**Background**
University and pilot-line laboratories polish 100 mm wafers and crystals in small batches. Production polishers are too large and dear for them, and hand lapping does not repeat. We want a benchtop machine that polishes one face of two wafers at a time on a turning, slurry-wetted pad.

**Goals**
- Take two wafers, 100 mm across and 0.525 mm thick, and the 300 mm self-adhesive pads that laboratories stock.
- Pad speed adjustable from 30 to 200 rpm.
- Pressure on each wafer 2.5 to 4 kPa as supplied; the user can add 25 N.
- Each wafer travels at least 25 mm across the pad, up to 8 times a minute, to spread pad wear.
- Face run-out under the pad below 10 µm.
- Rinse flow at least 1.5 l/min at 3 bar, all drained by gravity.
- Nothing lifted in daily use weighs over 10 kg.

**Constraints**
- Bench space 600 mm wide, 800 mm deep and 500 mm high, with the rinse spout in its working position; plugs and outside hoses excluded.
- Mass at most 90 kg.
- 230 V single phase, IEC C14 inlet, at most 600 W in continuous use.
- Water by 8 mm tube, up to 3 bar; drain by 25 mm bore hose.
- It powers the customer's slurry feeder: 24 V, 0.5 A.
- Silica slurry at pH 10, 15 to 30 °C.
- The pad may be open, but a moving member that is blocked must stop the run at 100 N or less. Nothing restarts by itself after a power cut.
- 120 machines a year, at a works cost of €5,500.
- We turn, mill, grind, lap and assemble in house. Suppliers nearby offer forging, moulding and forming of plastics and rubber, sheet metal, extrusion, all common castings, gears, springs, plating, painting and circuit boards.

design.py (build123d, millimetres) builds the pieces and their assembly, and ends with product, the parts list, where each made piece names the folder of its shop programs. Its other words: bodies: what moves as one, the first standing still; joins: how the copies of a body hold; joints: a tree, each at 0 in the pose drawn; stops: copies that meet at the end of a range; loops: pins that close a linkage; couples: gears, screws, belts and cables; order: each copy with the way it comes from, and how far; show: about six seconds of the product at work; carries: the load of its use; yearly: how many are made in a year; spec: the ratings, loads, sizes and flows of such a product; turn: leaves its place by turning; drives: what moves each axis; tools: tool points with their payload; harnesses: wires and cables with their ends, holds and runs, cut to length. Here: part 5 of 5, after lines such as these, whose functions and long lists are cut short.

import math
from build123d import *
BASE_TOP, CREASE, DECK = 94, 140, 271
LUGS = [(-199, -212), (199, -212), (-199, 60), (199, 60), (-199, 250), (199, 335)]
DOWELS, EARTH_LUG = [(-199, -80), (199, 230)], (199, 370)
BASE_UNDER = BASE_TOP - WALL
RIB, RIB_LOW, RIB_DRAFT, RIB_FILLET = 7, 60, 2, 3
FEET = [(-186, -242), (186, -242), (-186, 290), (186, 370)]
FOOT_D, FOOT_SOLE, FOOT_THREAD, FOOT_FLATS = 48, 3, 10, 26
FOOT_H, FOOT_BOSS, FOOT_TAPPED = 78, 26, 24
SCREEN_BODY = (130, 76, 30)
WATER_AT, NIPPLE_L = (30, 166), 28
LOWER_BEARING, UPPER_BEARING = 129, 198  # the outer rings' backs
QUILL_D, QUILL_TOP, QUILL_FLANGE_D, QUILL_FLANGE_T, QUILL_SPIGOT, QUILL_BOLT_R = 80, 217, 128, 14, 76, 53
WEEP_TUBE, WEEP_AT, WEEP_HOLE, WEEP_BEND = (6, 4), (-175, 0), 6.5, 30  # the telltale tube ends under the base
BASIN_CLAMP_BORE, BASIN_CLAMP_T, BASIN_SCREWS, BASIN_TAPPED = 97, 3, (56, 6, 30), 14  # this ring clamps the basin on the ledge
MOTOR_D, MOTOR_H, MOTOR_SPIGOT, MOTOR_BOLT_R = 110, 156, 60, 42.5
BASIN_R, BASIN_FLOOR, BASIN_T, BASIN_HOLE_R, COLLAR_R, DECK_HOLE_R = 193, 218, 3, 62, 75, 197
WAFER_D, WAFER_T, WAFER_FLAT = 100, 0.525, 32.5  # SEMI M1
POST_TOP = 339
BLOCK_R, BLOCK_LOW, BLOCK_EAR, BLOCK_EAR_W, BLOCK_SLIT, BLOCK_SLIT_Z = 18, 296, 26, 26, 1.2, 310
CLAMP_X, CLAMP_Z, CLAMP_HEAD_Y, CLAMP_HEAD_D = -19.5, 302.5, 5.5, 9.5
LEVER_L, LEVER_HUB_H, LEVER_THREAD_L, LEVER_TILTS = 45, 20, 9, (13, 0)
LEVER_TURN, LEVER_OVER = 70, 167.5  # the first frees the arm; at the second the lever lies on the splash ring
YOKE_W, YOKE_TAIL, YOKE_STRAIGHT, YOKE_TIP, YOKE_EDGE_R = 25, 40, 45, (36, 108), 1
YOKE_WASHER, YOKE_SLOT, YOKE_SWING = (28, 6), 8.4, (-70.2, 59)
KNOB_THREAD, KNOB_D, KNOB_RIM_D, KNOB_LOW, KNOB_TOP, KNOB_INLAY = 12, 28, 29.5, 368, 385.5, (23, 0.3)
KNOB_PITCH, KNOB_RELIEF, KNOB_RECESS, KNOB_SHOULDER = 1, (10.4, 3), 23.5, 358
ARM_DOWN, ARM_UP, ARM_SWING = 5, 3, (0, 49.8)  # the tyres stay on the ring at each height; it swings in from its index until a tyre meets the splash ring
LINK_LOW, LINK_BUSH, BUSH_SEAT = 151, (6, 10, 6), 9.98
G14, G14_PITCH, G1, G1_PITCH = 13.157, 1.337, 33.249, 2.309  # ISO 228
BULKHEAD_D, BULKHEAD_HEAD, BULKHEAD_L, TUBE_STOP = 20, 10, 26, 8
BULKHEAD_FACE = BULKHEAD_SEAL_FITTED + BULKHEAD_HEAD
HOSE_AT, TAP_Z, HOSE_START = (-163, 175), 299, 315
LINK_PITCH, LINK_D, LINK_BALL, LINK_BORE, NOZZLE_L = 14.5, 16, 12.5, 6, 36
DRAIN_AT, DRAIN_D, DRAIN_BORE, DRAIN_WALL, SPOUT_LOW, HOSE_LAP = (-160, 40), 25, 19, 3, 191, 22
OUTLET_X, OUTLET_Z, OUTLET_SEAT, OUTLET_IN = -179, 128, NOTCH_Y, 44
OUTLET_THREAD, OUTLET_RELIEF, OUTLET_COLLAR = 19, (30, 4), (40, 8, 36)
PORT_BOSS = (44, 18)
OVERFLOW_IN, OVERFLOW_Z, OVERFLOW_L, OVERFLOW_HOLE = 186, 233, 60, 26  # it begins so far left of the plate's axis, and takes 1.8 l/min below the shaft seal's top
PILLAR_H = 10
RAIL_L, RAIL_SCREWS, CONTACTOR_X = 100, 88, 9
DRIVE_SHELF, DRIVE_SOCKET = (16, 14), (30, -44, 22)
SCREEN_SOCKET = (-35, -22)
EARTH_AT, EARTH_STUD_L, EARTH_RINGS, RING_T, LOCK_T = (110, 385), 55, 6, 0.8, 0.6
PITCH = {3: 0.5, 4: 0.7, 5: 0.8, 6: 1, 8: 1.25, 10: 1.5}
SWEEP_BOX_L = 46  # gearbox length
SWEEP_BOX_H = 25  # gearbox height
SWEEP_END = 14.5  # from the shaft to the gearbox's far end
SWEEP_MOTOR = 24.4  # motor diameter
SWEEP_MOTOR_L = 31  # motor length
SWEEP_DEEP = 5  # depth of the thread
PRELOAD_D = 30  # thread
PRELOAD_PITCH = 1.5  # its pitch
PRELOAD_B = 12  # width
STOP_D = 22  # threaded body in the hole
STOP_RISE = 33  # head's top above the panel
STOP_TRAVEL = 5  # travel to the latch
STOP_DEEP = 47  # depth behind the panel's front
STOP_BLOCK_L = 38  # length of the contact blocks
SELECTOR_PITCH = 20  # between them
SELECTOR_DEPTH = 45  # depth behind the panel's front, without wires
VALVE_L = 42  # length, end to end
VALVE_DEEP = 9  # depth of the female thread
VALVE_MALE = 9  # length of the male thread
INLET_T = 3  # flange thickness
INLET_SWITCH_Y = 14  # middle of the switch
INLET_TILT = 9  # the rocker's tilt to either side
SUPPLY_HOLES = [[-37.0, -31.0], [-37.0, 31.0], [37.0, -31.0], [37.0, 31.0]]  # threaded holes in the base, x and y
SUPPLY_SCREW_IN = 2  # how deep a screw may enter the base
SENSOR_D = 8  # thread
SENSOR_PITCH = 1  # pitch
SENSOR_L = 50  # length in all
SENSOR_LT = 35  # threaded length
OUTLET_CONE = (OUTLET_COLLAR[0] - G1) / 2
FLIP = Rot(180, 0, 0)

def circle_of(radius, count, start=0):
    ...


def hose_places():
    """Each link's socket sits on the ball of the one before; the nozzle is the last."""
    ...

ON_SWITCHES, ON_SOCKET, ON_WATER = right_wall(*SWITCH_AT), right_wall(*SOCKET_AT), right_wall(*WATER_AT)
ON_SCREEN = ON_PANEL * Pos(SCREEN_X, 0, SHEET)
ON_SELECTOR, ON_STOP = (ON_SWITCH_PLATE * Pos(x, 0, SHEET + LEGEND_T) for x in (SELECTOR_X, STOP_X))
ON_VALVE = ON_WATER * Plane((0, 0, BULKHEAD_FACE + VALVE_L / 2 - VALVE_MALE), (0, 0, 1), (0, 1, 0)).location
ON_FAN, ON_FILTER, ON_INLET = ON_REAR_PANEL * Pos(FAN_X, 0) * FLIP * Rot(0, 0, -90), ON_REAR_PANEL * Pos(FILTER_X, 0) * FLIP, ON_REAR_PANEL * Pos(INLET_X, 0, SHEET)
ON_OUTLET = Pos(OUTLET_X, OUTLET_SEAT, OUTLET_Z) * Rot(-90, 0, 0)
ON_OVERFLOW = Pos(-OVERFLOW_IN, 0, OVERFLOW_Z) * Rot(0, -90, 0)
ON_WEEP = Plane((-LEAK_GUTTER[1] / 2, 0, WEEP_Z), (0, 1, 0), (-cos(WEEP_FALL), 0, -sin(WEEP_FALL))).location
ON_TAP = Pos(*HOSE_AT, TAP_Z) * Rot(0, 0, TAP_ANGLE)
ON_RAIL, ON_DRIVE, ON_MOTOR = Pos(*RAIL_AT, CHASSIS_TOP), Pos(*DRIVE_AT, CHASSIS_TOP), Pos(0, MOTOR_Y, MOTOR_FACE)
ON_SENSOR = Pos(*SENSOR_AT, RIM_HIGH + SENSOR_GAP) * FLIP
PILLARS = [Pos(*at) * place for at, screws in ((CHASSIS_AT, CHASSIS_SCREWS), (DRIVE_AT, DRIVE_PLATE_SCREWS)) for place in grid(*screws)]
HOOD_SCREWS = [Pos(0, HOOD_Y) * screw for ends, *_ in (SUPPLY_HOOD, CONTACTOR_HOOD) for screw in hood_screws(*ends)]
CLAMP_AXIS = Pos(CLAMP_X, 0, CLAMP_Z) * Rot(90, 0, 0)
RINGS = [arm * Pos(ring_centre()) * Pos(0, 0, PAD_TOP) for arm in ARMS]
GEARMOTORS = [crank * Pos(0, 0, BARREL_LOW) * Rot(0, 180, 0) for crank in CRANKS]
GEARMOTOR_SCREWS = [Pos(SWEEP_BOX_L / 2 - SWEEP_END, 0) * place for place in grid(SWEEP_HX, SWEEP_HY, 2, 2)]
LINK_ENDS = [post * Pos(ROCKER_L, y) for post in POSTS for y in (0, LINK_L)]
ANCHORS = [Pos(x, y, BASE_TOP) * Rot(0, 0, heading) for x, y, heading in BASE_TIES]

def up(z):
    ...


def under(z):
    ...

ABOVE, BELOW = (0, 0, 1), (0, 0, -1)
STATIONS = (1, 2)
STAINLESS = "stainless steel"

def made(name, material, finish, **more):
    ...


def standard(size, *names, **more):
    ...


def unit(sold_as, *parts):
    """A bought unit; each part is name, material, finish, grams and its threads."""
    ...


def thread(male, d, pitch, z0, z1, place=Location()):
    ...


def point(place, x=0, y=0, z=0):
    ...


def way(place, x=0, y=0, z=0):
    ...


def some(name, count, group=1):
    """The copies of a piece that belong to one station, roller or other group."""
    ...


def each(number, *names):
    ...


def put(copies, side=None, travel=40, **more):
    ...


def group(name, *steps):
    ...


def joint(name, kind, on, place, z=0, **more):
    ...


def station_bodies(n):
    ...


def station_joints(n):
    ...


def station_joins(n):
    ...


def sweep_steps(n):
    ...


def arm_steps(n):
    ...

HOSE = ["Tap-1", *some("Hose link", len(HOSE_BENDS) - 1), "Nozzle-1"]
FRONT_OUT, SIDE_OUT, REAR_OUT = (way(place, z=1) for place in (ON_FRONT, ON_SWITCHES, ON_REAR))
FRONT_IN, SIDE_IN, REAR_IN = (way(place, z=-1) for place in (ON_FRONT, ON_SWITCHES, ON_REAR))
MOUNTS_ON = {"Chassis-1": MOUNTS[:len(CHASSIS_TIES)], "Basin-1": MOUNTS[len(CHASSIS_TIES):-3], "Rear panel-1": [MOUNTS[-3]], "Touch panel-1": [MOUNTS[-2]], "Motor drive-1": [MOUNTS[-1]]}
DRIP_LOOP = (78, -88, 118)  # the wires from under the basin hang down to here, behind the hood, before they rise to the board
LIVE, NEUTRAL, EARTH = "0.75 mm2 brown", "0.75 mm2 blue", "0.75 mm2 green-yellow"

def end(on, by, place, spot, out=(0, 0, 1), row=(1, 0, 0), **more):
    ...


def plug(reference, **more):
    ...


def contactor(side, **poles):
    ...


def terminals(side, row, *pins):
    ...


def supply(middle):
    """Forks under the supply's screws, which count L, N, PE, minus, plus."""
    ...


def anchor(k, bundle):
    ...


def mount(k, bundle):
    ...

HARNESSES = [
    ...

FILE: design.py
    {"name": "24 V", "after": "Board screw-1",
     "ends": {"supply": supply(4.5), "board": plug("J1"), "block": terminals(-1, 0, "PE")},
     "holds": {"left": mount(2, 3.5), "right": mount(3, 3.5)},
     "runs": [{"via": ["supply", 60, "left", 97, "right", 100, "board"], "cover": "twisted"}, ["supply", 105, "block"]],
     "wires": [["+24V_IN", "supply.2", "board.1", "AWG20 red", 1.2], ["GND", "supply.1", "board.2", "AWG20 black", 1.2], ["GND>PE", "supply.1", "block.PE", EARTH]]},
    {"name": "Contactor", "after": "Board screw-1",
     "ends": {"board": plug("J2"), "front": contactor(-1, A1=5), "rear": contactor(1, A2=5)},
     "runs": [["board", 95, "front"], ["board", 80, "rear"]],
     "wires": [["RETURN", "board.1", "rear.A2", "AWG22 grey", 0.15], ["COIL", "board.2", "front.A1", "AWG22 violet", 0.15]]},
    {"name": "Speed reference", "after": "Pillar screw-1",
     "ends": {"board": plug("J7"), "drive": end("Motor drive-1", "pluggable 3.81 2", ON_DRIVE, DRIVE_SOCKET, (0, -1, 0))},
     "holds": {"front": anchor(8, 3.7), "middle": anchor(5, 3.7), "rear": anchor(6, 3.7)},
     "runs": [["board", 148, "front", 77, "middle", 90, "rear", 95, "drive"]],
     "cables": [{"kind": "2x0.14 screened cable", "d": 3.7, "from": "board", "to": "drive", "cores": [["SPEED", "1", "1", "white", 0.01], ["GND", "2", "2", "brown", 0.01]]}]},
    {"name": "Speed sensor", "after": "Pillar screw-1",
     "ends": {"board": plug("J6"), "sensor": end("Speed sensor-1", "M8 3", ON_SENSOR, (0, 0, -SENSOR_L), (0, 0, -1), exit=(0, -1, 0))},
     "runs": [["board", 145, "sensor"]],
     "cables": [{"kind": "3x0.25 cable", "d": 4.3, "from": "board", "to": "sensor",
                 "cores": [["+24V", "1", "1", "brown", 0.01], ["TACHO", "2", "4", "black", 0.01], ["GND", "3", "3", "blue", 0.01]]}]},
    {"name": "Housing", "after": "Drain hose-1",
     "ends": {"board": plug("J5", after="Housing screw-1"), "feeder": end("Feeder socket-1", "solder", ON_SOCKET, (0, -2.25, -18), (0, 0, -1), pitch=7.8),
              **{f"sweep{n}": end(f"Sweep motor tags-{n}", "solder", GEARMOTORS[n - 1], (SWEEP_END - SWEEP_BOX_L - SWEEP_MOTOR_L - 8, 0, -SWEEP_BOX_H / 2),
                                  (-1, 0, 0), (0, 1, 0), pitch=0.66 * SWEEP_MOTOR) for n in STATIONS}},
     "holds": {"rear": mount(4, 3), "trunk": mount(5, 4), "left": mount(6, 3), "right": mount(7, 3)},
     "runs": [{"via": via, "cover": "twisted"} for via in (["sweep2", 70, "rear", 146, "trunk"], ["feeder", 95, "right", 75, "trunk"],
                                                           ["trunk", 150, DRIP_LOOP, "board"], ["sweep1", 100, "left", 150, DRIP_LOOP, "board"])],
     "wires": [["VM", "board.1", "sweep1.1", "AWG22 orange", 0.15], ["SWEEP1", "board.2", "sweep1.2", "AWG22 white", 0.15],
               ["VM", "board.3", "sweep2.1", "AWG22 orange", 0.15], ["SWEEP2", "board.4", "sweep2.2", "AWG22 grey", 0.15],
               ["VM", "board.5", "feeder.1", "AWG22 orange", 0.5], ["FEEDER", "board.6", "feeder.2", "AWG22 violet", 0.5]]},
    {"name": "Switches", "after": "Stop contacts-1",  # plugged in through the front window
     "ends": {"board": plug("J3", after="Switch plate screw-1"),
              **{f"stop{k}": end("Stop contacts-1", "ferrule", ON_STOP, (0, side * STOP_BLOCK_L / 2, 8 - STOP_DEEP), (0, side, 0)) for k, side in ((1, -1), (2, 1))},
              **{f"{block}{k}": end("Selector contacts-1", "ferrule", ON_SELECTOR, (x * SELECTOR_PITCH / 2, side * 20, 8 - SELECTOR_DEPTH), (0, side, 0))
                 for block, x in (("on", -1), ("start", 1)) for k, side in ((1, -1), (2, 1))}},
     "runs": [["board", 130, "stop1"], ["board", 148, "stop2"], ["board", 100, "on1"], ["board", 135, "on2"], ["board", 100, "start1"], ["board", 135, "start2"]],
     "wires": [["+24V", "board.6", "stop1.1", "AWG22 red", 0.17], ["STOP", "stop2.1", "board.5", "AWG22 white", 0.17],
               ["STOP", "board.4", "on2.1", "AWG22 white", 0.17], ["ON", "on1.1", "board.3", "AWG22 grey", 0.17],
               ["ON", "board.2", "start2.1", "AWG22 grey", 0.17], ["COIL", "start1.1", "board.1", "AWG22 violet", 0.17]]},
    {"name": "Touch panel", "after": "Housing screw-1",
     "ends": {"board": plug("J4"), "panel": end("Touch panel-1", "pluggable 3.81 4", ON_SCREEN, (*SCREEN_SOCKET, -SCREEN_BODY[2]), (0, 0, -1))},
     "holds": {"back": mount(9, 3.4)},
     "runs": [{"via": ["board", 140, "back", 65, "panel"], "cover": "twisted"}],
     "wires": [["+24V", "board.1", "panel.1", "AWG24 red", 0.2], ["RS485_A", "board.3", "panel.2", "AWG24 white", 0.05],
               ["RS485_B", "board.4", "panel.3", "AWG24 grey", 0.05], ["GND", "board.5", "panel.4", "AWG24 black", 0.2]]},
]

product = {
    "name": "Benchtop two-station CMP polisher, 300 mm",
    "yearly": 120,
    "pieces": {
        **made("Base", "cast iron", "#1f4fa8 paint", threads=[thread(False, 5, PITCH[5], BASE_TOP, BASE_UNDER, Pos(*EARTH_AT)),
               *[thread(False, FOOT_THREAD, PITCH[FOOT_THREAD], RIB_LOW, RIB_LOW + FOOT_TAPPED, Pos(*foot)) for foot in FEET]]),
        **made("Housing", "aluminium A356", "#e2e3e5 paint", threads=[thread(False, G1, G1_PITCH, 0, -PORT_BOSS[1], ON_OUTLET)]),
        **made("Belt cover", "galvanised steel DX51D", "zinc steel"),
        **made("Front panel", "stainless steel 304", STAINLESS),
        **made("Switch plate", "stainless steel 304", STAINLESS),
        **made("Front gasket", "foam", "black rubber"),  # all foam is closed-cell EPDM
        **made("Switch gasket", "foam", "black rubber"),
        **made("Rear gasket", "foam", "black rubber"),
        **made("Rear panel", "stainless steel 304", STAINLESS),
        **made("Warning label", "PET", "#dd6420 plastic"),
        **made("Water label", "PET", "#e9b41e plastic"),
        **made("Spindle housing", "cast iron", "blackened steel"),  # phosphated iron
        **made("Spindle", "stainless steel 420", STAINLESS),
        **made("Grease ring", "steel C45", "blackened steel"),
        **made("Spindle spacer", "steel C45", "blackened steel"),
        **made("Seal carrier", "PVC", "#8d9798 plastic"),
        **made("Slinger", "acetal (POM)", "white plastic"),
        **made("Spindle pulley", "cast iron", "blackened steel"),  # phosphated iron
        **made("End washer", "steel C45", "blackened steel"),
        **made("Motor pulley", "steel C45", "blackened steel"),
        **made("Motor plate", "mild steel S235", "zinc steel"),
        **made("Tension block", "mild steel S235", "zinc steel"),
        **made("Basin", "PVC", "#8d9798 plastic"),
        **made("Basin clamp ring", "stainless steel 304", STAINLESS),
        **made("Flow restrictor", "stainless steel 304", STAINLESS),
        **made("Drain spout", "PVC", "#8d9798 plastic"),
        **made("Overflow pipe", "PVC", "#8d9798 plastic"),
        **made("Drain outlet", "PVC", "#8d9798 plastic", threads=[thread(True, G1, G1_PITCH, -OUTLET_CONE - OUTLET_RELIEF[1], -OUTLET_THREAD)]),
        **made("Splash ring", "rubber EPDM", "#2f62c8 plastic"),
        **made("Drive disc", "stainless steel 304", STAINLESS),
        **made("Plate", "stainless steel 304", STAINLESS),
        **made("Pad", "rubber PU", "#8c8c90 plastic"),  # poromeric polyurethane with an adhesive back
        **made("Conditioning ring", "stainless steel 316", STAINLESS),
        **made("Holder", "stainless steel 316", STAINLESS),
        **made("Post barrel", "aluminium 6061-T6", "aluminium"),
        **made("Barrel gasket", "rubber EPDM", "black rubber"),
        **made("Post", "stainless steel 304", STAINLESS),
        **made("Bearing spacer", "aluminium 6061-T6", "aluminium"),
        **made("Rocker spacer", "aluminium 6061-T6", "aluminium"),
        **made("Sweep bracket", "mild steel S235", "zinc steel"),
        **made("Crank", "free-cutting steel 11SMnPb30", "blackened steel"),
        **made("Crank plate", "mild steel S235", "zinc steel"),
        **made("Rocker", "mild steel S235", "zinc steel"),
        **made("Link", "mild steel S235", "zinc steel"),
        **made("Link pin", "stainless steel 303", STAINLESS),
        **made("Clamp block", "aluminium 6061-T6", "black anodised", threads=[thread(False, 5, PITCH[5], CLAMP_HEAD_Y, BLOCK_SLIT / 2, CLAMP_AXIS)]),
        **made("Height sleeve", "brass C360", "chrome", threads=[thread(False, KNOB_THREAD, KNOB_PITCH, KNOB_SHOULDER - ARM_UP, POST_TOP + ARM_DOWN)]),
        **made("Height screw", "stainless steel 303", STAINLESS, threads=[thread(True, KNOB_THREAD, KNOB_PITCH, POST_TOP, KNOB_SHOULDER - KNOB_RELIEF[1])]),
        **made("Knob inlay", "PET", "#b8705c plastic"),
        **made("Arm", "stainless steel 304", STAINLESS),
        **made("Yoke", "stainless steel 304", STAINLESS),
        **made("Yoke washer", "stainless steel 304", STAINLESS),
        **made("Arm roller", "stainless steel 316", STAINLESS),
        **made("Yoke roller", "stainless steel 316", STAINLESS),
        **made("Roller axle", "stainless steel 316", STAINLESS),
        **made("Roller spacer", "stainless steel 316", STAINLESS),
        **made("Chassis", "galvanised steel DX51D", "zinc steel"),
        **made("Supply plate", "galvanised steel DX51D", "zinc steel"),
        **made("Drive plate", "galvanised steel DX51D", "zinc steel"),
        **made("Supply hood", "galvanised steel DX51D", "zinc steel"),
        **made("Contactor hood", "galvanised steel DX51D", "zinc steel"),
        **made("Control board", "FR4", "green plastic"),

        # Screws in all that turns or rocks, but for the yokes' screws, go in with thread locker; pipe threads with PTFE tape
        **standard("ISO4762 M3x12", "Arm screw", finish=STAINLESS),
        **standard("ISO4762 M4x12", "Bracket screw"),
        **standard("ISO4762 M4x16", "Carrier screw", finish=STAINLESS),
        **standard("ISO4762 M5x12", "Earth screw"),
        **standard("ISO4762 M5x20", "Crank plate screw"),
        **standard("ISO4762 M5x25", "Clamp screw", finish=STAINLESS),  # A4-80
        **standard("ISO4762 M6x20", "Housing screw"),
        **standard("ISO4762 M6x25", "Disc screw", finish=STAINLESS),
        **standard("ISO4762 M6x30", "Tension block screw"),
        **standard("ISO4762 M8x18", "Yoke screw", finish=STAINLESS),
        **standard("ISO4762 M8x20", "Motor plate screw"),
        **standard("ISO4762 M8x25", "Spindle housing screw"),
        **standard("ISO7380 M3x4", "Supply screw"),
        **standard("ISO7380 M3x6", "Board screw"),
        **standard("ISO7380 M3x8", "Switch plate screw", "Socket screw", finish=STAINLESS),
        **standard("ISO7380 M4x8", "Filter screw", "Pillar screw", "Rail screw", "Anchor screw", "Supply plate screw", "Hood screw", finish=STAINLESS),
        **standard("ISO7380 M4x10", "Front panel screw", "Rear panel screw", "Belt cover screw", "Drive screw", "Fan screw", finish=STAINLESS),
        **standard("ISO7380 M4x16", "Basin screw", finish=STAINLESS),
        **standard("ISO10642 M3x8", "Gearbox screw"),
        **standard("ISO10642 M3x10", "Inlet screw"),
        **standard("ISO10642 M4x16", "Deck screw", finish=STAINLESS),
        **standard("ISO10642 M6x16", "Motor screw"),
        **standard("ISO10642 M8x20", "End screw"),
        **standard("ISO4017 M6x45", "Jack screw"),
        **standard("ISO4026 M4x6", "Crank screw"),
        **standard("ISO4026 M5x8", "Motor pulley screw"),
        **standard("ISO4032 M3", "Inlet nut"),
        **standard("ISO4032 M4", "Filter nut", "Fan nut", "Rail nut", "Drive nut"),
        **standard("ISO4032 M5", "Earth nut"),
        **standard("ISO4032 M8", "Axle nut", finish=STAINLESS),
        **standard("ISO4032 M10", "Foot nut"),
        **standard("ISO4035 M8x1", "Sensor nut"),
        **standard("NYLON M4", "Carrier washer"),  # they seal the screws' holes
        **standard("ISO7089 M8", "Motor plate washer"),
        **standard("ISO2338 8x14", "Drive pin", finish=STAINLESS),
        **standard("ISO2338 4x12", "Index pin", finish=STAINLESS),
        **standard("ISO2338 6x16", "Housing dowel"),
        **standard("DIN6799 4", "Link clip"),
        **standard("ROD M5x55", "Earth stud"),
        **standard("STANDOFF M3x8", "Board standoff"),
        **standard("CLINCH M4", "Supply plate nut"),
        **standard("ORING 130x3", "Basin gasket"),
        **standard("ORING 22x6", "Tyre"),
        **standard("ORING 14.5x2", "Post seal"),
        **standard("ORING 24x2", "Disc seal"),
        **standard("silicon wafer 100 x 0.525", "Wafer", material="silicon", finish="dark grey", grams=9.5, prop=True),
        **standard("cogged V-belt ZX, 10 x 6, inside length 1120", "Belt", material="rubber", finish="black rubber", grams=68, flexible=True),
        **standard("PU water tube 8 x 5", "Water tube", material="TPU", finish="blue plastic", grams=17, flexible=True),
        **standard("soft PVC tube 6 x 4", "Telltale tube", material="PVC", finish="clear", grams=5, flexible=True),
        **standard("closed-cell EPDM sponge cord 6, joined to a ring of 389", "Rim seal", material="foam", finish="black rubber", grams=17),
        **standard("drain hose 25 x 31, EPDM with a wire helix, least bend radius 100", "Drain hose", material="rubber EPDM", finish="black rubber", grams=95),

        **unit("levelling foot M10 x 54, stainless base 48, rubber sole",
               ("Foot", "stainless steel 304", STAINLESS, 190, thread(True, FOOT_THREAD, 1.5, 37, FOOT_H)), ("Foot sole", "rubber NBR", "black rubber", 4)),
        **unit("permanent-magnet DC motor 110 frame, 180 V 2 A, 300 W, 1500 rpm, 1.9 N m, face mounted",
               ("Main motor case", "steel", "black paint", 5200, *[thread(False, 6, 1, 0, 12, place) for place in circle_of(MOTOR_BOLT_R, 4, 45)]),
               ("Main motor shaft", "steel", "steel", 95)),
        **unit("angular contact bearing 7206-2RS, 30 x 62 x 16, 40 deg, sealed, universally matched, light preload",
               ("Spindle bearing outer", "bearing steel 100Cr6", "ground steel", 90), ("Spindle bearing inner", "bearing steel 100Cr6", "ground steel", 110)),
        **unit("ball bearing 6902-2RS, 15 x 28 x 7",
               ("Post bearing outer", "bearing steel 100Cr6", "ground steel", 11), ("Post bearing inner", "bearing steel 100Cr6", "ground steel", 5)),
        **unit("stainless ball bearing 698-2RS, 8 x 19 x 6",
               ("Roller bearing outer", "stainless steel 440C", STAINLESS, 5), ("Roller bearing inner", "stainless steel 440C", STAINLESS, 2.2)),
        **unit("precision lock nut M30 x 1.5, 45 x 12, radial screws", ("Preload nut", "alloy steel 42CrMo4", "blackened steel", 78, thread(False, PRELOAD_D, PRELOAD_PITCH, 0, PRELOAD_B))),
        **unit("rotary shaft seal 60 x 85 x 8, type AS, two lips, nbr, stainless spring", ("Shaft seal", "rubber", "black rubber", 36)),
        **unit("key DIN 6885 A 8 x 7 x 20", ("Spindle key", "steel C45", "steel", 8)),
        **unit("key DIN 6885 A 5 x 5 x 20", ("Motor key", "steel C45", "steel", 3.7)),
        **unit("worm gear motor 24 V 10 rpm, 1 N m, 46 x 32, shaft 6 mm",
               ("Sweep gearbox", "zinc alloy", "zinc alloy", 95, *[thread(False, 3, 0.5, 0, -SWEEP_DEEP, Rot(0, 0, 180) * place) for place in GEARMOTOR_SCREWS]),
               ("Sweep motor", "nickel steel", "nickel", 52), ("Sweep motor tags", "brass", "brass", 0.2), ("Sweep shaft", "steel", "steel", 8.6)),
        **unit("sintered bronze bush 6 x 10 x 6", ("Link bush", "sintered bronze", "bronze", 2)),
        **unit("wrapped composite bush 20 x 23 x 10", ("Crank bush", "mild steel strip with sintered bronze and PTFE lining", "tin-plated steel", 7.6)),
        **unit("aluminium round spacer M5 x 10, plain, outside 10", ("Crank plate spacer", "aluminium", "aluminium", 1.5)),
        **unit("slotted spring pin ISO 8752 4 x 24, heavy duty, 11.24 kN", ("Cross pin", "spring steel", "oiled spring steel", 1.4)),
        **unit("adjustable clamping lever with M5 bush, straight arm 45, lifts to index by 15 deg", ("Clamp lever", "zinc die casting", "black paint", 28, thread(False, 5, 0.8, 0, LEVER_THREAD_L))),
        **unit("push-in bulkhead fitting M20, G1/4 female, 8 mm tube, 10 bar",
               ("Bulkhead", "brass", "nickel", 70, thread(True, BULKHEAD_D, 1.5, 0, 4 - BULKHEAD_L), thread(False, G14, G14_PITCH, BULKHEAD_HEAD, 0.5))),
        **unit("flat sealing washer 20 x 25 x 1.5, EPDM", ("Bulkhead seal", "rubber EPDM", "black rubber", 0.3)),
        **unit("hex lock nut M20x1.5, 24 across flats, 3 high", ("Bulkhead nut", "brass", "nickel", 5, thread(False, BULKHEAD_D, 1.5, 0, 3))),
        **unit("mini ball valve G1/4, male to female, T handle, 15 bar",
               ("Water valve", "brass", "nickel", 62, thread(True, G14, G14_PITCH, -VALVE_L / 2, VALVE_MALE - VALVE_L / 2, Rot(0, 90, 0)),
                thread(False, G14, G14_PITCH, VALVE_L / 2, VALVE_L / 2 - VALVE_DEEP, Rot(0, 90, 0))),
               ("Water valve handle", "aluminium", "red paint", 7)),
        **unit("rapid screw fitting G1/4, 8 mm tube", ("Water nipple", "brass", "nickel", 33, thread(True, G14, G14_PITCH, 0, -8))),
        **unit("jointed coolant hose 1/4 inch, with G1/4 tap and round nozzle",
               ("Tap", "acetal (POM)", "#1d6690 plastic", 6, thread(True, G14, G14_PITCH, DECK + BULKHEAD_FACE - TAP_Z, DECK + BULKHEAD_FACE - 9 - TAP_Z)),
               ("Tap handle", "acetal (POM)", "#e8582c plastic", 3), ("Hose link", "acetal (POM)", "#1d6690 plastic", 2), ("Nozzle", "acetal (POM)", "#e8582c plastic", 4)),
        **unit("self-adhesive snap clip for 8 mm tube", ("Tube clip", "PA6", "white plastic", 1.1)),
        **unit("PVC-U elbow 90 deg, cement socket 25 to hose tail 25", ("Drain elbow", "PVC", "#8d9798 plastic", 27)),
        **unit("worm-drive hose clip 25 to 40, band 9", ("Hose clip", "stainless steel 304", STAINLESS, 12)),
        **unit("touch panel 4.3 inch, cut-out 131 x 77, 24 V 4 W, RS-485",
               ("Touch panel", "ABS", "#2b3238 plastic", 230), ("Touch glass", "glass", "#74838d plastic", 14), ("Touch panel clamp", "steel", "zinc steel", 3)),
        **unit("selector switch 22 mm, metal bezel, OFF - ON - START, spring return from START, 1 NC and 1 NO 10 A",
               ("Selector head", "pa6", "chrome", 12, thread(True, 22, 1.5, -2, -16)), ("Selector nut", "pa6", "grey plastic", 2.5, thread(False, 22, 1.5, -2, -7)),
               ("Selector handle", "pa6", "black plastic", 7), ("Selector contacts", "pa6", "grey plastic", 31)),
        **unit("emergency stop button 22 mm, low 40 mm head, twist release, 1 NC 10 A",
               ("Stop body", "pa6", "chrome", 14, thread(True, STOP_D, 1.5, -0.5, -13)), ("Stop nut", "pa6", "grey plastic", 4, thread(False, STOP_D, 1.5, -2, -8)),
               ("Stop head", "pa6", "red plastic", 14), ("Stop contacts", "pa6", "grey plastic", 28)),
        **unit("legend plate 45 for a 22 mm switch", ("Selector legend", "PVC", "yellow plastic", 1)),
        **unit("legend plate 60 for a 22 mm emergency stop", ("Stop legend", "PVC", "yellow plastic", 2)),
        **unit("flanged round panel socket 20 mm, 3 female poles, 250 V 10 A", ("Feeder socket", "zinc alloy", "nickel", 22)),
        **unit("IEC appliance inlet with switch and fuse, C14, 10 A, screwed", ("Mains inlet", "pa6", "black plastic", 28), ("Mains rocker", "pc", "red plastic", 1.5)),
        **unit("mains filter 250 V 6 A, 6.3 mm tabs", ("Mains filter", "steel", "nickel", 110)),
        **unit("axial fan with shaded-pole motor 80 x 80 x 25, 230 V 14 W, 2300 rpm, 30 m3/h, earth tab",
               ("Fan frame", "aluminium", "black paint", 190), ("Fan rotor", "pbt, glass-filled", "dark grey plastic", 70)),
        **unit("hexagon pillar M4 x 10, male to female",
               ("Pillar", "brass", "nickel", 3.6, thread(True, 4, 0.7, 0, -8), thread(False, 4, 0.7, PILLAR_H, PILLAR_H - 7.5))),
        **unit("enclosed power supply 24 V 50 W, 2.2 A, 99 x 82 x 30",
               ("Power supply", "aluminium", "aluminium", 230, *[thread(False, 3, 0.5, 0, SUPPLY_SCREW_IN, Pos(*hole)) for hole in SUPPLY_HOLES]), ("Supply cover", "pc", "clear", 1.5)),
        **unit("top-hat rail 35 x 7.5, 100 long", ("Rail", "steel", "zinc steel", 40)),
        **unit("contactor 3-pole 9 A, coil 24 V DC", ("Contactor", "PA6-GF30 V0", "light grey plastic", 130)),
        **unit("rail terminal block L, N, PE, four clamps a pole, 4 mm2 32 A, its earth foot on the rail", ("Terminal block", "PA6-GF30 V0", "light grey plastic", 36)),
        **unit("cable tie anchor for an M4 screw", ("Tie anchor", "PA6", "white plastic", 0.7)),
        **unit("self-adhesive cable tie mount 19 x 19", ("Tie mount", "PA6", "white plastic", 0.9)),
        **unit("toothed lock washer DIN 6798 A 4.3", ("Filter lock washer", "spring steel", "zinc steel", 0.15)),
        **unit("toothed lock washer DIN 6798 A 5.3", ("Earth lock washer", "spring steel", "zinc steel", 0.25)),
        **unit("end clamp for 35 mm rail", ("End stop", "PA6", "grey plastic", 4)),
        **unit("DC motor drive 230 V in, 180 V 2.5 A out, adjustable current limit, isolated 0-10 V input", ("Motor drive", "aluminium", "black paint", 380)),
        **unit("inductive sensor M8, flush, 1.5 mm, PNP 24 V, plug M8", ("Speed sensor", "brass", "nickel", 12, thread(True, SENSOR_D, SENSOR_PITCH, 0, -SENSOR_LT))),
    },
    "bodies": {
        "frame": ["Base-1"],
        "plate": [*each(1, "Spindle", "Spindle spacer", "Grease ring", "Preload nut", "Slinger", "Spindle key", "Spindle pulley", "End washer", "End screw", "Disc seal", "Drive disc", "Plate", "Pad"),
                  *some("Spindle bearing inner", 2), *some("Disc screw", 4), *some("Drive pin", 3)],
        "motor": each(1, "Main motor shaft", "Motor key", "Motor pulley", "Motor pulley screw"),
        **station_bodies(1), **station_bodies(2),
        "hose": HOSE[1:-1],
        "nozzle": HOSE[-1:],
        "tap": ["Tap handle-1"],
        "water valve": ["Water valve handle-1"],
        "selector": ["Selector handle-1"],
        "stop button": ["Stop head-1"],
        "mains switch": ["Mains rocker-1"],
        "fan": ["Fan rotor-1"],
    },
    "joins": [
        *[[ring, "Spindle-1", "press"] for ring in some("Spindle bearing inner", 2)],
        ["Shaft seal-1", "Seal carrier-1", "press"], ["Slinger-1", "Spindle-1", "press"],
        *[[pin, "Base-1", "press"] for pin in some("Housing dowel", len(DOWELS))],
        *[[pin, "Drive disc-1", "press"] for pin in some("Drive pin", 3)],
        ["Plate-1", "Drive disc-1", "rests"], ["Pad-1", "Plate-1", "glue"],
        ["Rim seal-1", "Basin-1", "press"], ["Drain spout-1", "Basin-1", "weld"], ["Splash ring-1", "Basin-1", "rests"],  # the seal is stretched on to the basin's wall
        ["Drain elbow-1", "Drain spout-1", "glue"], ["Overflow pipe-1", "Basin-1", "glue"], ["Telltale tube-1", "Seal carrier-1", "glue"],  # PVC cement
        ["Drain hose-1", "Drain elbow-1", "press"], ["Drain hose-1", "Drain outlet-1", "press"],  # stretched over the tails' beads
        *[[clip, "Drain hose-1", "clamp"] for clip in some("Hose clip", 2)],
        *[["Water tube-1", fitting, "press"] for fitting in some("Bulkhead", 2)], ["Tube clip-1", "Basin-1", "glue"],  # the fittings' collets and O-rings hold the tube
        *[[label, "Housing-1", "glue"] for label in (*some("Warning label", 2), "Water label-1")],
        *[[clinched, "Chassis-1", "press"] for clinched in (*some("Board standoff", 6), *some("Supply plate nut", 2))],
        *[[stop, "Rail-1", "clamp"] for stop in some("End stop", 2)],
        *[[pad, ground, "glue"] for ground, pads in MOUNTS_ON.items() for pad in pads],
        ["Touch glass-1", "Touch panel-1", "glue"],
        *[[clamp, "Touch panel-1", "snap"] for clamp in some("Touch panel clamp", 4)],  # each hooks in, and its screw bears on the front panel
        *[[socket, ball, "snap"] for ball, socket in zip(HOSE, HOSE[1:])],
        *station_joins(1), *station_joins(2),
    ],
    "joints": [
        joint("plate", "hinge", "frame", up(UPPER_BEARING)),
        joint("motor", "hinge", "frame", ON_MOTOR),
        *station_joints(1), *station_joints(2),
        # Every link of the hose is a friction ball joint like these two at its ends
        joint("hose", "ball", "frame", Pos(*HOSE_AT, HOSE_START), range={"tilt": [-10, 10], "lean": [-10, 10], "turn": [-180, 180]}, holds_by=HOSE[:2]),
        joint("nozzle", "ball", "hose", hose_places()[-1], range=[-10, 10], holds_by=HOSE[-2:]),
        joint("tap", "hinge", "frame", ON_TAP * Rot(0, 90, 0), range=[0, 90], holds_by=["Tap handle-1", "Tap-1"]),
        joint("water valve", "hinge", "frame", ON_VALVE * FLIP, range=[0, 90], holds_by=["Water valve handle-1", "Water valve-1"]),
        joint("selector", "hinge", "frame", ON_SELECTOR, range=[-90, 0], holds_by=["Selector handle-1", "Selector head-1"]),
        joint("stop button", "slide", "frame", ON_STOP * under(STOP_RISE), range=[0, STOP_TRAVEL], holds_by=["Stop head-1", "Stop body-1"]),
        joint("mains switch", "hinge", "frame", ON_INLET * Pos(0, INLET_SWITCH_Y, INLET_T - 1) * Rot(-90, 0, 0), range=[0, 2 * INLET_TILT], holds_by=["Mains rocker-1", "Mains inlet-1"]),
        joint("fan", "hinge", "frame", ON_FAN),
    ],
    "stops": [
        *[{"joint": f"arm {n}.slide", "at": -ARM_DOWN, "between": each(n, "Height sleeve", "Post")} for n in STATIONS],
        *[{"joint": f"arm {n}.slide", "at": ARM_UP, "between": each(n, "Height sleeve", "Height screw")} for n in STATIONS],
        *[{"joint": f"arm {n}.turn", "at": ARM_SWING[0], "between": each(n, "Index pin", "Post")} for n in STATIONS],
        *[{"joint": f"arm {n}.turn", "at": ARM_SWING[1], "between": [f"Tyre-{2 * n}", "Splash ring-1"]} for n in STATIONS],
        *[{"joint": f"yoke {n}.slide", "at": travel, "between": each(n, "Yoke", "Yoke screw")} for n in STATIONS for travel in (0, YOKE_TAIL)],
        *[{"joint": f"yoke {n}.turn", "at": YOKE_SWING[0], "between": [f"Yoke-{n}", f"Axle nut-{2 * n - 1}"]} for n in STATIONS],
        *[{"joint": f"yoke {n}.turn", "at": YOKE_SWING[1], "between": [f"Tyre-{2 * n}", "Splash ring-1"]} for n in STATIONS],
        *[{"joint": f"clamp {n}", "at": LEVER_OVER - tilt, "between": [f"Clamp lever-{n}", "Splash ring-1"]} for n, tilt in zip(STATIONS, LEVER_TILTS)],
    ],
    "loops": [{"between": [f"link {n}", f"sweep {n}"], "at": point(LINK_ENDS[2 * n - 2], z=LINK_LOW + 3), "axis": ABOVE} for n in STATIONS],
    "couples": [
        {"follows": "motor", "drive": "plate", "between": ["Motor pulley-1", "Spindle pulley-1"], "belt": "Belt-1"},
        *[{"follows": f"arm {n}.slide", "drive": f"height knob {n}", "ratio": -KNOB_PITCH / 360, "between": each(n, "Height sleeve", "Height screw")} for n in STATIONS],
        *[{"follows": f"roller {k}", "drive": f"ring {n}.turn", "between": [f"Tyre-{k}", f"Conditioning ring-{n}"], "friction": True} for n in STATIONS for k in (2 * n - 1, 2 * n)],
    ],
    "drives": [
        {"joint": "plate", "by": ["Main motor case-1", "Main motor shaft-1"], "rated": 8, "peak": 8, "speed": 1440, "brake": False},  # at 1.5 A, to which the drive's current limit is set
        *[{"joint": f"crank {n}", "by": each(n, "Sweep gearbox", "Sweep shaft"), "rated": 1, "peak": 2, "speed": 54, "brake": False} for n in STATIONS],
        {"joint": "fan", "by": ["Fan frame-1", "Fan rotor-1"], "rated": 0.003, "peak": 0.006, "speed": 13800, "brake": False},
    ],
    "tools": [{"on": "Pad-1", "at": point(ring), "payload_kg": 5} for ring in RINGS],
    "carries": [{"on": [holder], "newtons": 25} for holder in some("Holder", 2)],  # further weights
    "order": [
        put("Base-1"),
        *[step for k in range(1, 5) for step in (group(f"foot {k}", put(each(k, "Foot", "Foot sole")), put(f"Foot nut-{k}", ABOVE)), put(f"@foot {k}", BELOW))],
        group("spindle", put("Spindle-1"), put("Seal carrier-1", BELOW, 180), put(each(1, "Spindle bearing outer", "Spindle bearing inner"), BELOW, 160), put("Spindle spacer-1", BELOW, 140)),
        group("cartridge", put("Spindle housing-1"), put("@spindle", ABOVE, 170),
              put(each(2, "Spindle bearing outer", "Spindle bearing inner"), BELOW, 70), put("Grease ring-1", BELOW, 60), put("Preload nut-1", BELOW, 60),
              put(some("Carrier washer", 4), ABOVE), put(some("Carrier screw", 4), ABOVE), put("Shaft seal-1", ABOVE),
              put("Spindle key-1", path=[(6, 0, 0), (0, 0, -40)])),
        put("@cartridge", ABOVE), *[put(f"Spindle housing screw-{k}", path=[(0, 0, 30), way(place, x=40)]) for k, place in enumerate(circle_of(QUILL_BOLT_R, 4, 45), 1)],
        put("Telltale tube-1", in_place="threaded"), put("Basin gasket-1", ABOVE, 50), put(some("Housing dowel", len(DOWELS)), ABOVE),
        put("Speed sensor-1", ABOVE), put("Sensor nut-1", ABOVE),
        put("Spindle pulley-1", BELOW, 110), put("End washer-1", BELOW), put("End screw-1", BELOW),
        group("motor", put(["Main motor case-1", "Main motor shaft-1"]), put("Motor key-1", (1, 0, 0)), put("Motor plate-1", BELOW), put(some("Motor screw", 4), BELOW),
              put("Motor pulley-1", BELOW), put("Motor pulley screw-1", (1, 0, 0))),
        put("@motor", ABOVE), put(some("Motor plate washer", 4), ABOVE), put(some("Motor plate screw", 4), ABOVE),
        put("Tension block-1", ABOVE), put(some("Tension block screw", 2), ABOVE), put("Jack screw-1", (0, 1, 0), 50),
        put("Belt-1", in_place="wound"), put("Belt cover-1", BELOW, 70), put(some("Belt cover screw", 6), BELOW),  # the belt goes on from below, with the motor slid forward
        put("Earth stud-1", ABOVE), put("Earth nut-1", ABOVE), put(some("Pillar", len(PILLARS)), ABOVE),
        put(some("Tie anchor", len(ANCHORS)), ABOVE), put(some("Anchor screw", len(ANCHORS)), ABOVE),
        group("supply", put(["Power supply-1", "Supply cover-1"]), put("Supply plate-1", BELOW), put(some("Supply screw", 4), BELOW)),
        group("chassis", put("Chassis-1"), put(some("Board standoff", 6), BELOW), put(some("Supply plate nut", 2), BELOW),
              put("Rail-1", ABOVE), put(some("Rail screw", 2), ABOVE), put(some("Rail nut", 2), BELOW),
              *[put(device, (-1, 0, 0), RAIL_L) for device in ("End stop-2", "Contactor-1", "Terminal block-1", "End stop-1")], put(MOUNTS_ON["Chassis-1"], ABOVE),
              put("@supply", ABOVE), put(some("Supply plate screw", 2), ABOVE), put("Control board-1", ABOVE), put(some("Board screw", 6), ABOVE)),
        group("drive", put("Drive plate-1"), put("Motor drive-1", ABOVE), put(some("Drive screw", 4), ABOVE), put(some("Drive nut", 4), BELOW), put(MOUNTS_ON["Motor drive-1"], path=[(-3, 0, 0), (0, 0, 40)])),

        put("@chassis", ABOVE), put("@drive", ABOVE), put(some("Pillar screw", len(PILLARS)), ABOVE),
        *[put(piece, ABOVE) for k in range(1, EARTH_RINGS) for piece in (f"Earth lock washer-{k}", f"Earth nut-{k + 1}")],
        put("Supply hood-1", ABOVE, 70), put("Contactor hood-1", ABOVE, 110), put(some("Hood screw", len(HOOD_SCREWS)), ABOVE),

        *sweep_steps(1), *sweep_steps(2),
        group("basin", put("Basin-1"), put("Drain spout-1", BELOW), put("Drain elbow-1", BELOW), put("Rim seal-1", BELOW, 130), put([*MOUNTS_ON["Basin-1"], "Tube clip-1"], BELOW)),
        group("housing", put("Housing-1"), put(f"Earth lock washer-{EARTH_RINGS + 1}", path=[(0, 0, 5), (-40, 0, 0), (0, 0, -40)]), put("Earth screw-1", path=[(0, 0, 15), (-40, 0, 0), (0, 0, -55)]),
              put("@sweep unit 1", BELOW, 260), put("@sweep unit 2", BELOW, 260), put(some("Deck screw", 8), ABOVE),
              put("Bulkhead seal-1", SIDE_OUT), put("Bulkhead-1", SIDE_OUT), put("Bulkhead nut-1", SIDE_IN, 25), put("Bulkhead seal-2", ABOVE), put("Bulkhead-2", ABOVE), put("Bulkhead nut-2", BELOW),
              put("Feeder socket-1", SIDE_OUT), put(some("Socket screw", 2), SIDE_OUT), put("Drain outlet-1", (0, 1, 0), 50), put("@basin", ABOVE, 170), put("Overflow pipe-1", (-1, 0, 0), 70),
              put("Water tube-1", in_place="threaded"), put("Hose clip-1", (0, 1, 0), 20), put("Hose clip-2", (0, -1, 0), 20), put("Drain hose-1", in_place="threaded")),
        put("@housing", ABOVE, 180), put(some("Housing screw", len(LUGS)), BELOW, 30),
        *[put(piece, path=[(0, 0, 40), (0, 50, 0)]) for piece in (f"Earth lock washer-{EARTH_RINGS}", f"Earth nut-{EARTH_RINGS + 1}")],
        put("Basin clamp ring-1", ABOVE), put(some("Basin screw", BASIN_SCREWS[1]), ABOVE), put("Slinger-1", ABOVE),

        group("switches", put("Switch plate-1"), put(["Selector legend-1", "Stop legend-1"], SIDE_OUT), put(["Selector head-1", "Selector handle-1"], SIDE_OUT),
              put(["Stop body-1", "Stop head-1"], SIDE_OUT), put(["Selector nut-1", "Stop nut-1"], SIDE_IN), put(["Selector contacts-1", "Stop contacts-1"], SIDE_IN)),
        put("Switch gasket-1", SIDE_OUT), put("@switches", SIDE_OUT, 60), put(some("Switch plate screw", 4), SIDE_OUT),
        group("front panel", put("Front panel-1"), put(["Touch panel-1", "Touch glass-1"], FRONT_OUT), put(MOUNTS_ON["Touch panel-1"], FRONT_IN),
              put(some("Touch panel clamp", 2), (1, 0, 0), 10), put(some("Touch panel clamp", 2, 2), (-1, 0, 0), 10)),
        put("Front gasket-1", FRONT_OUT), put("@front panel", FRONT_OUT), put(some("Front panel screw", 6), FRONT_OUT),
        group("rear panel", put("Rear panel-1"), put(["Mains inlet-1", "Mains rocker-1"], REAR_OUT), put(some("Inlet screw", 2), REAR_OUT), put(some("Inlet nut", 2), REAR_IN),
              put(MOUNTS_ON["Rear panel-1"], REAR_IN), put("Mains filter-1", REAR_IN), put(some("Filter screw", 2), REAR_OUT),
              put(some("Filter lock washer", 2), REAR_IN), put(some("Filter nut", 2), REAR_IN),
              put(["Fan frame-1", "Fan rotor-1"], REAR_IN), put(some("Fan screw", 4), REAR_OUT),
              *[put(some("Fan nut", 2, k), path=[way(ON_FAN, z=6), way(ON_FAN, x=side)]) for k, side in ((1, -15), (2, 15))]),
        put("Rear gasket-1", REAR_OUT), put("@rear panel", REAR_OUT, 50), put(some("Rear panel screw", 8), REAR_OUT),
        put("Flow restrictor-1", SIDE_OUT), put(["Water valve-1", "Water valve handle-1"], SIDE_OUT), put("Water nipple-1", SIDE_OUT),
        put(some("Warning label", 2), ABOVE), put("Water label-1", SIDE_OUT),

        put("Disc seal-1", ABOVE), group("disc", put("Drive disc-1"), put(some("Drive pin", 3), ABOVE)), put("@disc", ABOVE, 60), put(some("Disc screw", 4), ABOVE),
        put("Plate-1", ABOVE), put("Pad-1", ABOVE), put("Splash ring-1", ABOVE, 90),
        *arm_steps(1), *arm_steps(2),
        put(["Tap-1", "Tap handle-1"], ABOVE), *[put(link, way(place, z=1), 12) for link, place in zip(HOSE[1:], hose_places())],
    ],
    "show": [
        {"move": {"selector": -90}, "seconds": 0.4},
        {"move": {"selector": -45}, "seconds": 0.2},
        {"move": {"plate": -1440, "crank 1": 360, "crank 2": 360, "fan": 7200, **{f"{name} {n}.turn": -1080 for name in ("ring", "holder") for n in STATIONS}}, "seconds": 6.7, "steady": True},
    ],
    "harnesses": HARNESSES,
    "spec": {
        "grams": 74000,
        "size": [550, 700, 420],
        "work": [{"drive": f"crank {n}", "by": "motor", "out": f"sweep {n}", "travel": 8, "newtons": 6000, "rated": 1000} for n in STATIONS],  # 30 N of drag at 200
        "volts": 230, "watts": 450, "rpm": 240, "wafer": 100, "bar": 3, "range_c": [15, 30],
        "mates": [[f"Holder-{n}", "wafer chuck 100", point(RINGS[n - 1], z=WAFER_T), BELOW] for n in STATIONS],
        "wetted": [*each(1, "Pad", "Plate", "Drive disc", "Basin", "Basin clamp ring", "Basin gasket", "Seal carrier", "Shaft seal", "Slinger", "Splash ring", "Drain spout", "Drain elbow", "Drain hose", "Drain outlet", "Overflow pipe"),
                   *some("Holder", 2), *some("Conditioning ring", 2), *some("Arm roller", 2), *some("Yoke roller", 2), *some("Roller axle", 4), *some("Tyre", 4)],
        "loads": [{"joint": "plate", "newton_metres": 16}, {"in": "Water tube-1", "bar": 3}],
        "meets": ["silica slurry pH 10", "water"],
        "flows": [
            {"of": "water", "bar": 3, "in": point(ON_VALVE, x=VALVE_L / 2 + NIPPLE_L - 10), "out": point(hose_places()[-1], z=NOZZLE_L - 10),
             "open": {"water valve": 0, "tap": 0}, "shut": {"water valve": 90}, "bore": 1.5},
            {"of": "water", "bar": 0, "in": (*DRAIN_AT, BASIN_FLOOR - 8), "out": point(ON_OUTLET, z=OUTLET_IN - 2), "bore": 18},
            {"of": "water", "bar": 0, "in": point(ON_OVERFLOW, z=2), "out": point(ON_OVERFLOW, z=OVERFLOW_L - 2), "bore": 18},
            {"of": "water", "bar": 0, "in": point(ON_WEEP, z=3), "out": (*WEEP_AT, RIB_LOW + 3), "bore": 3},
        ],
    },
}
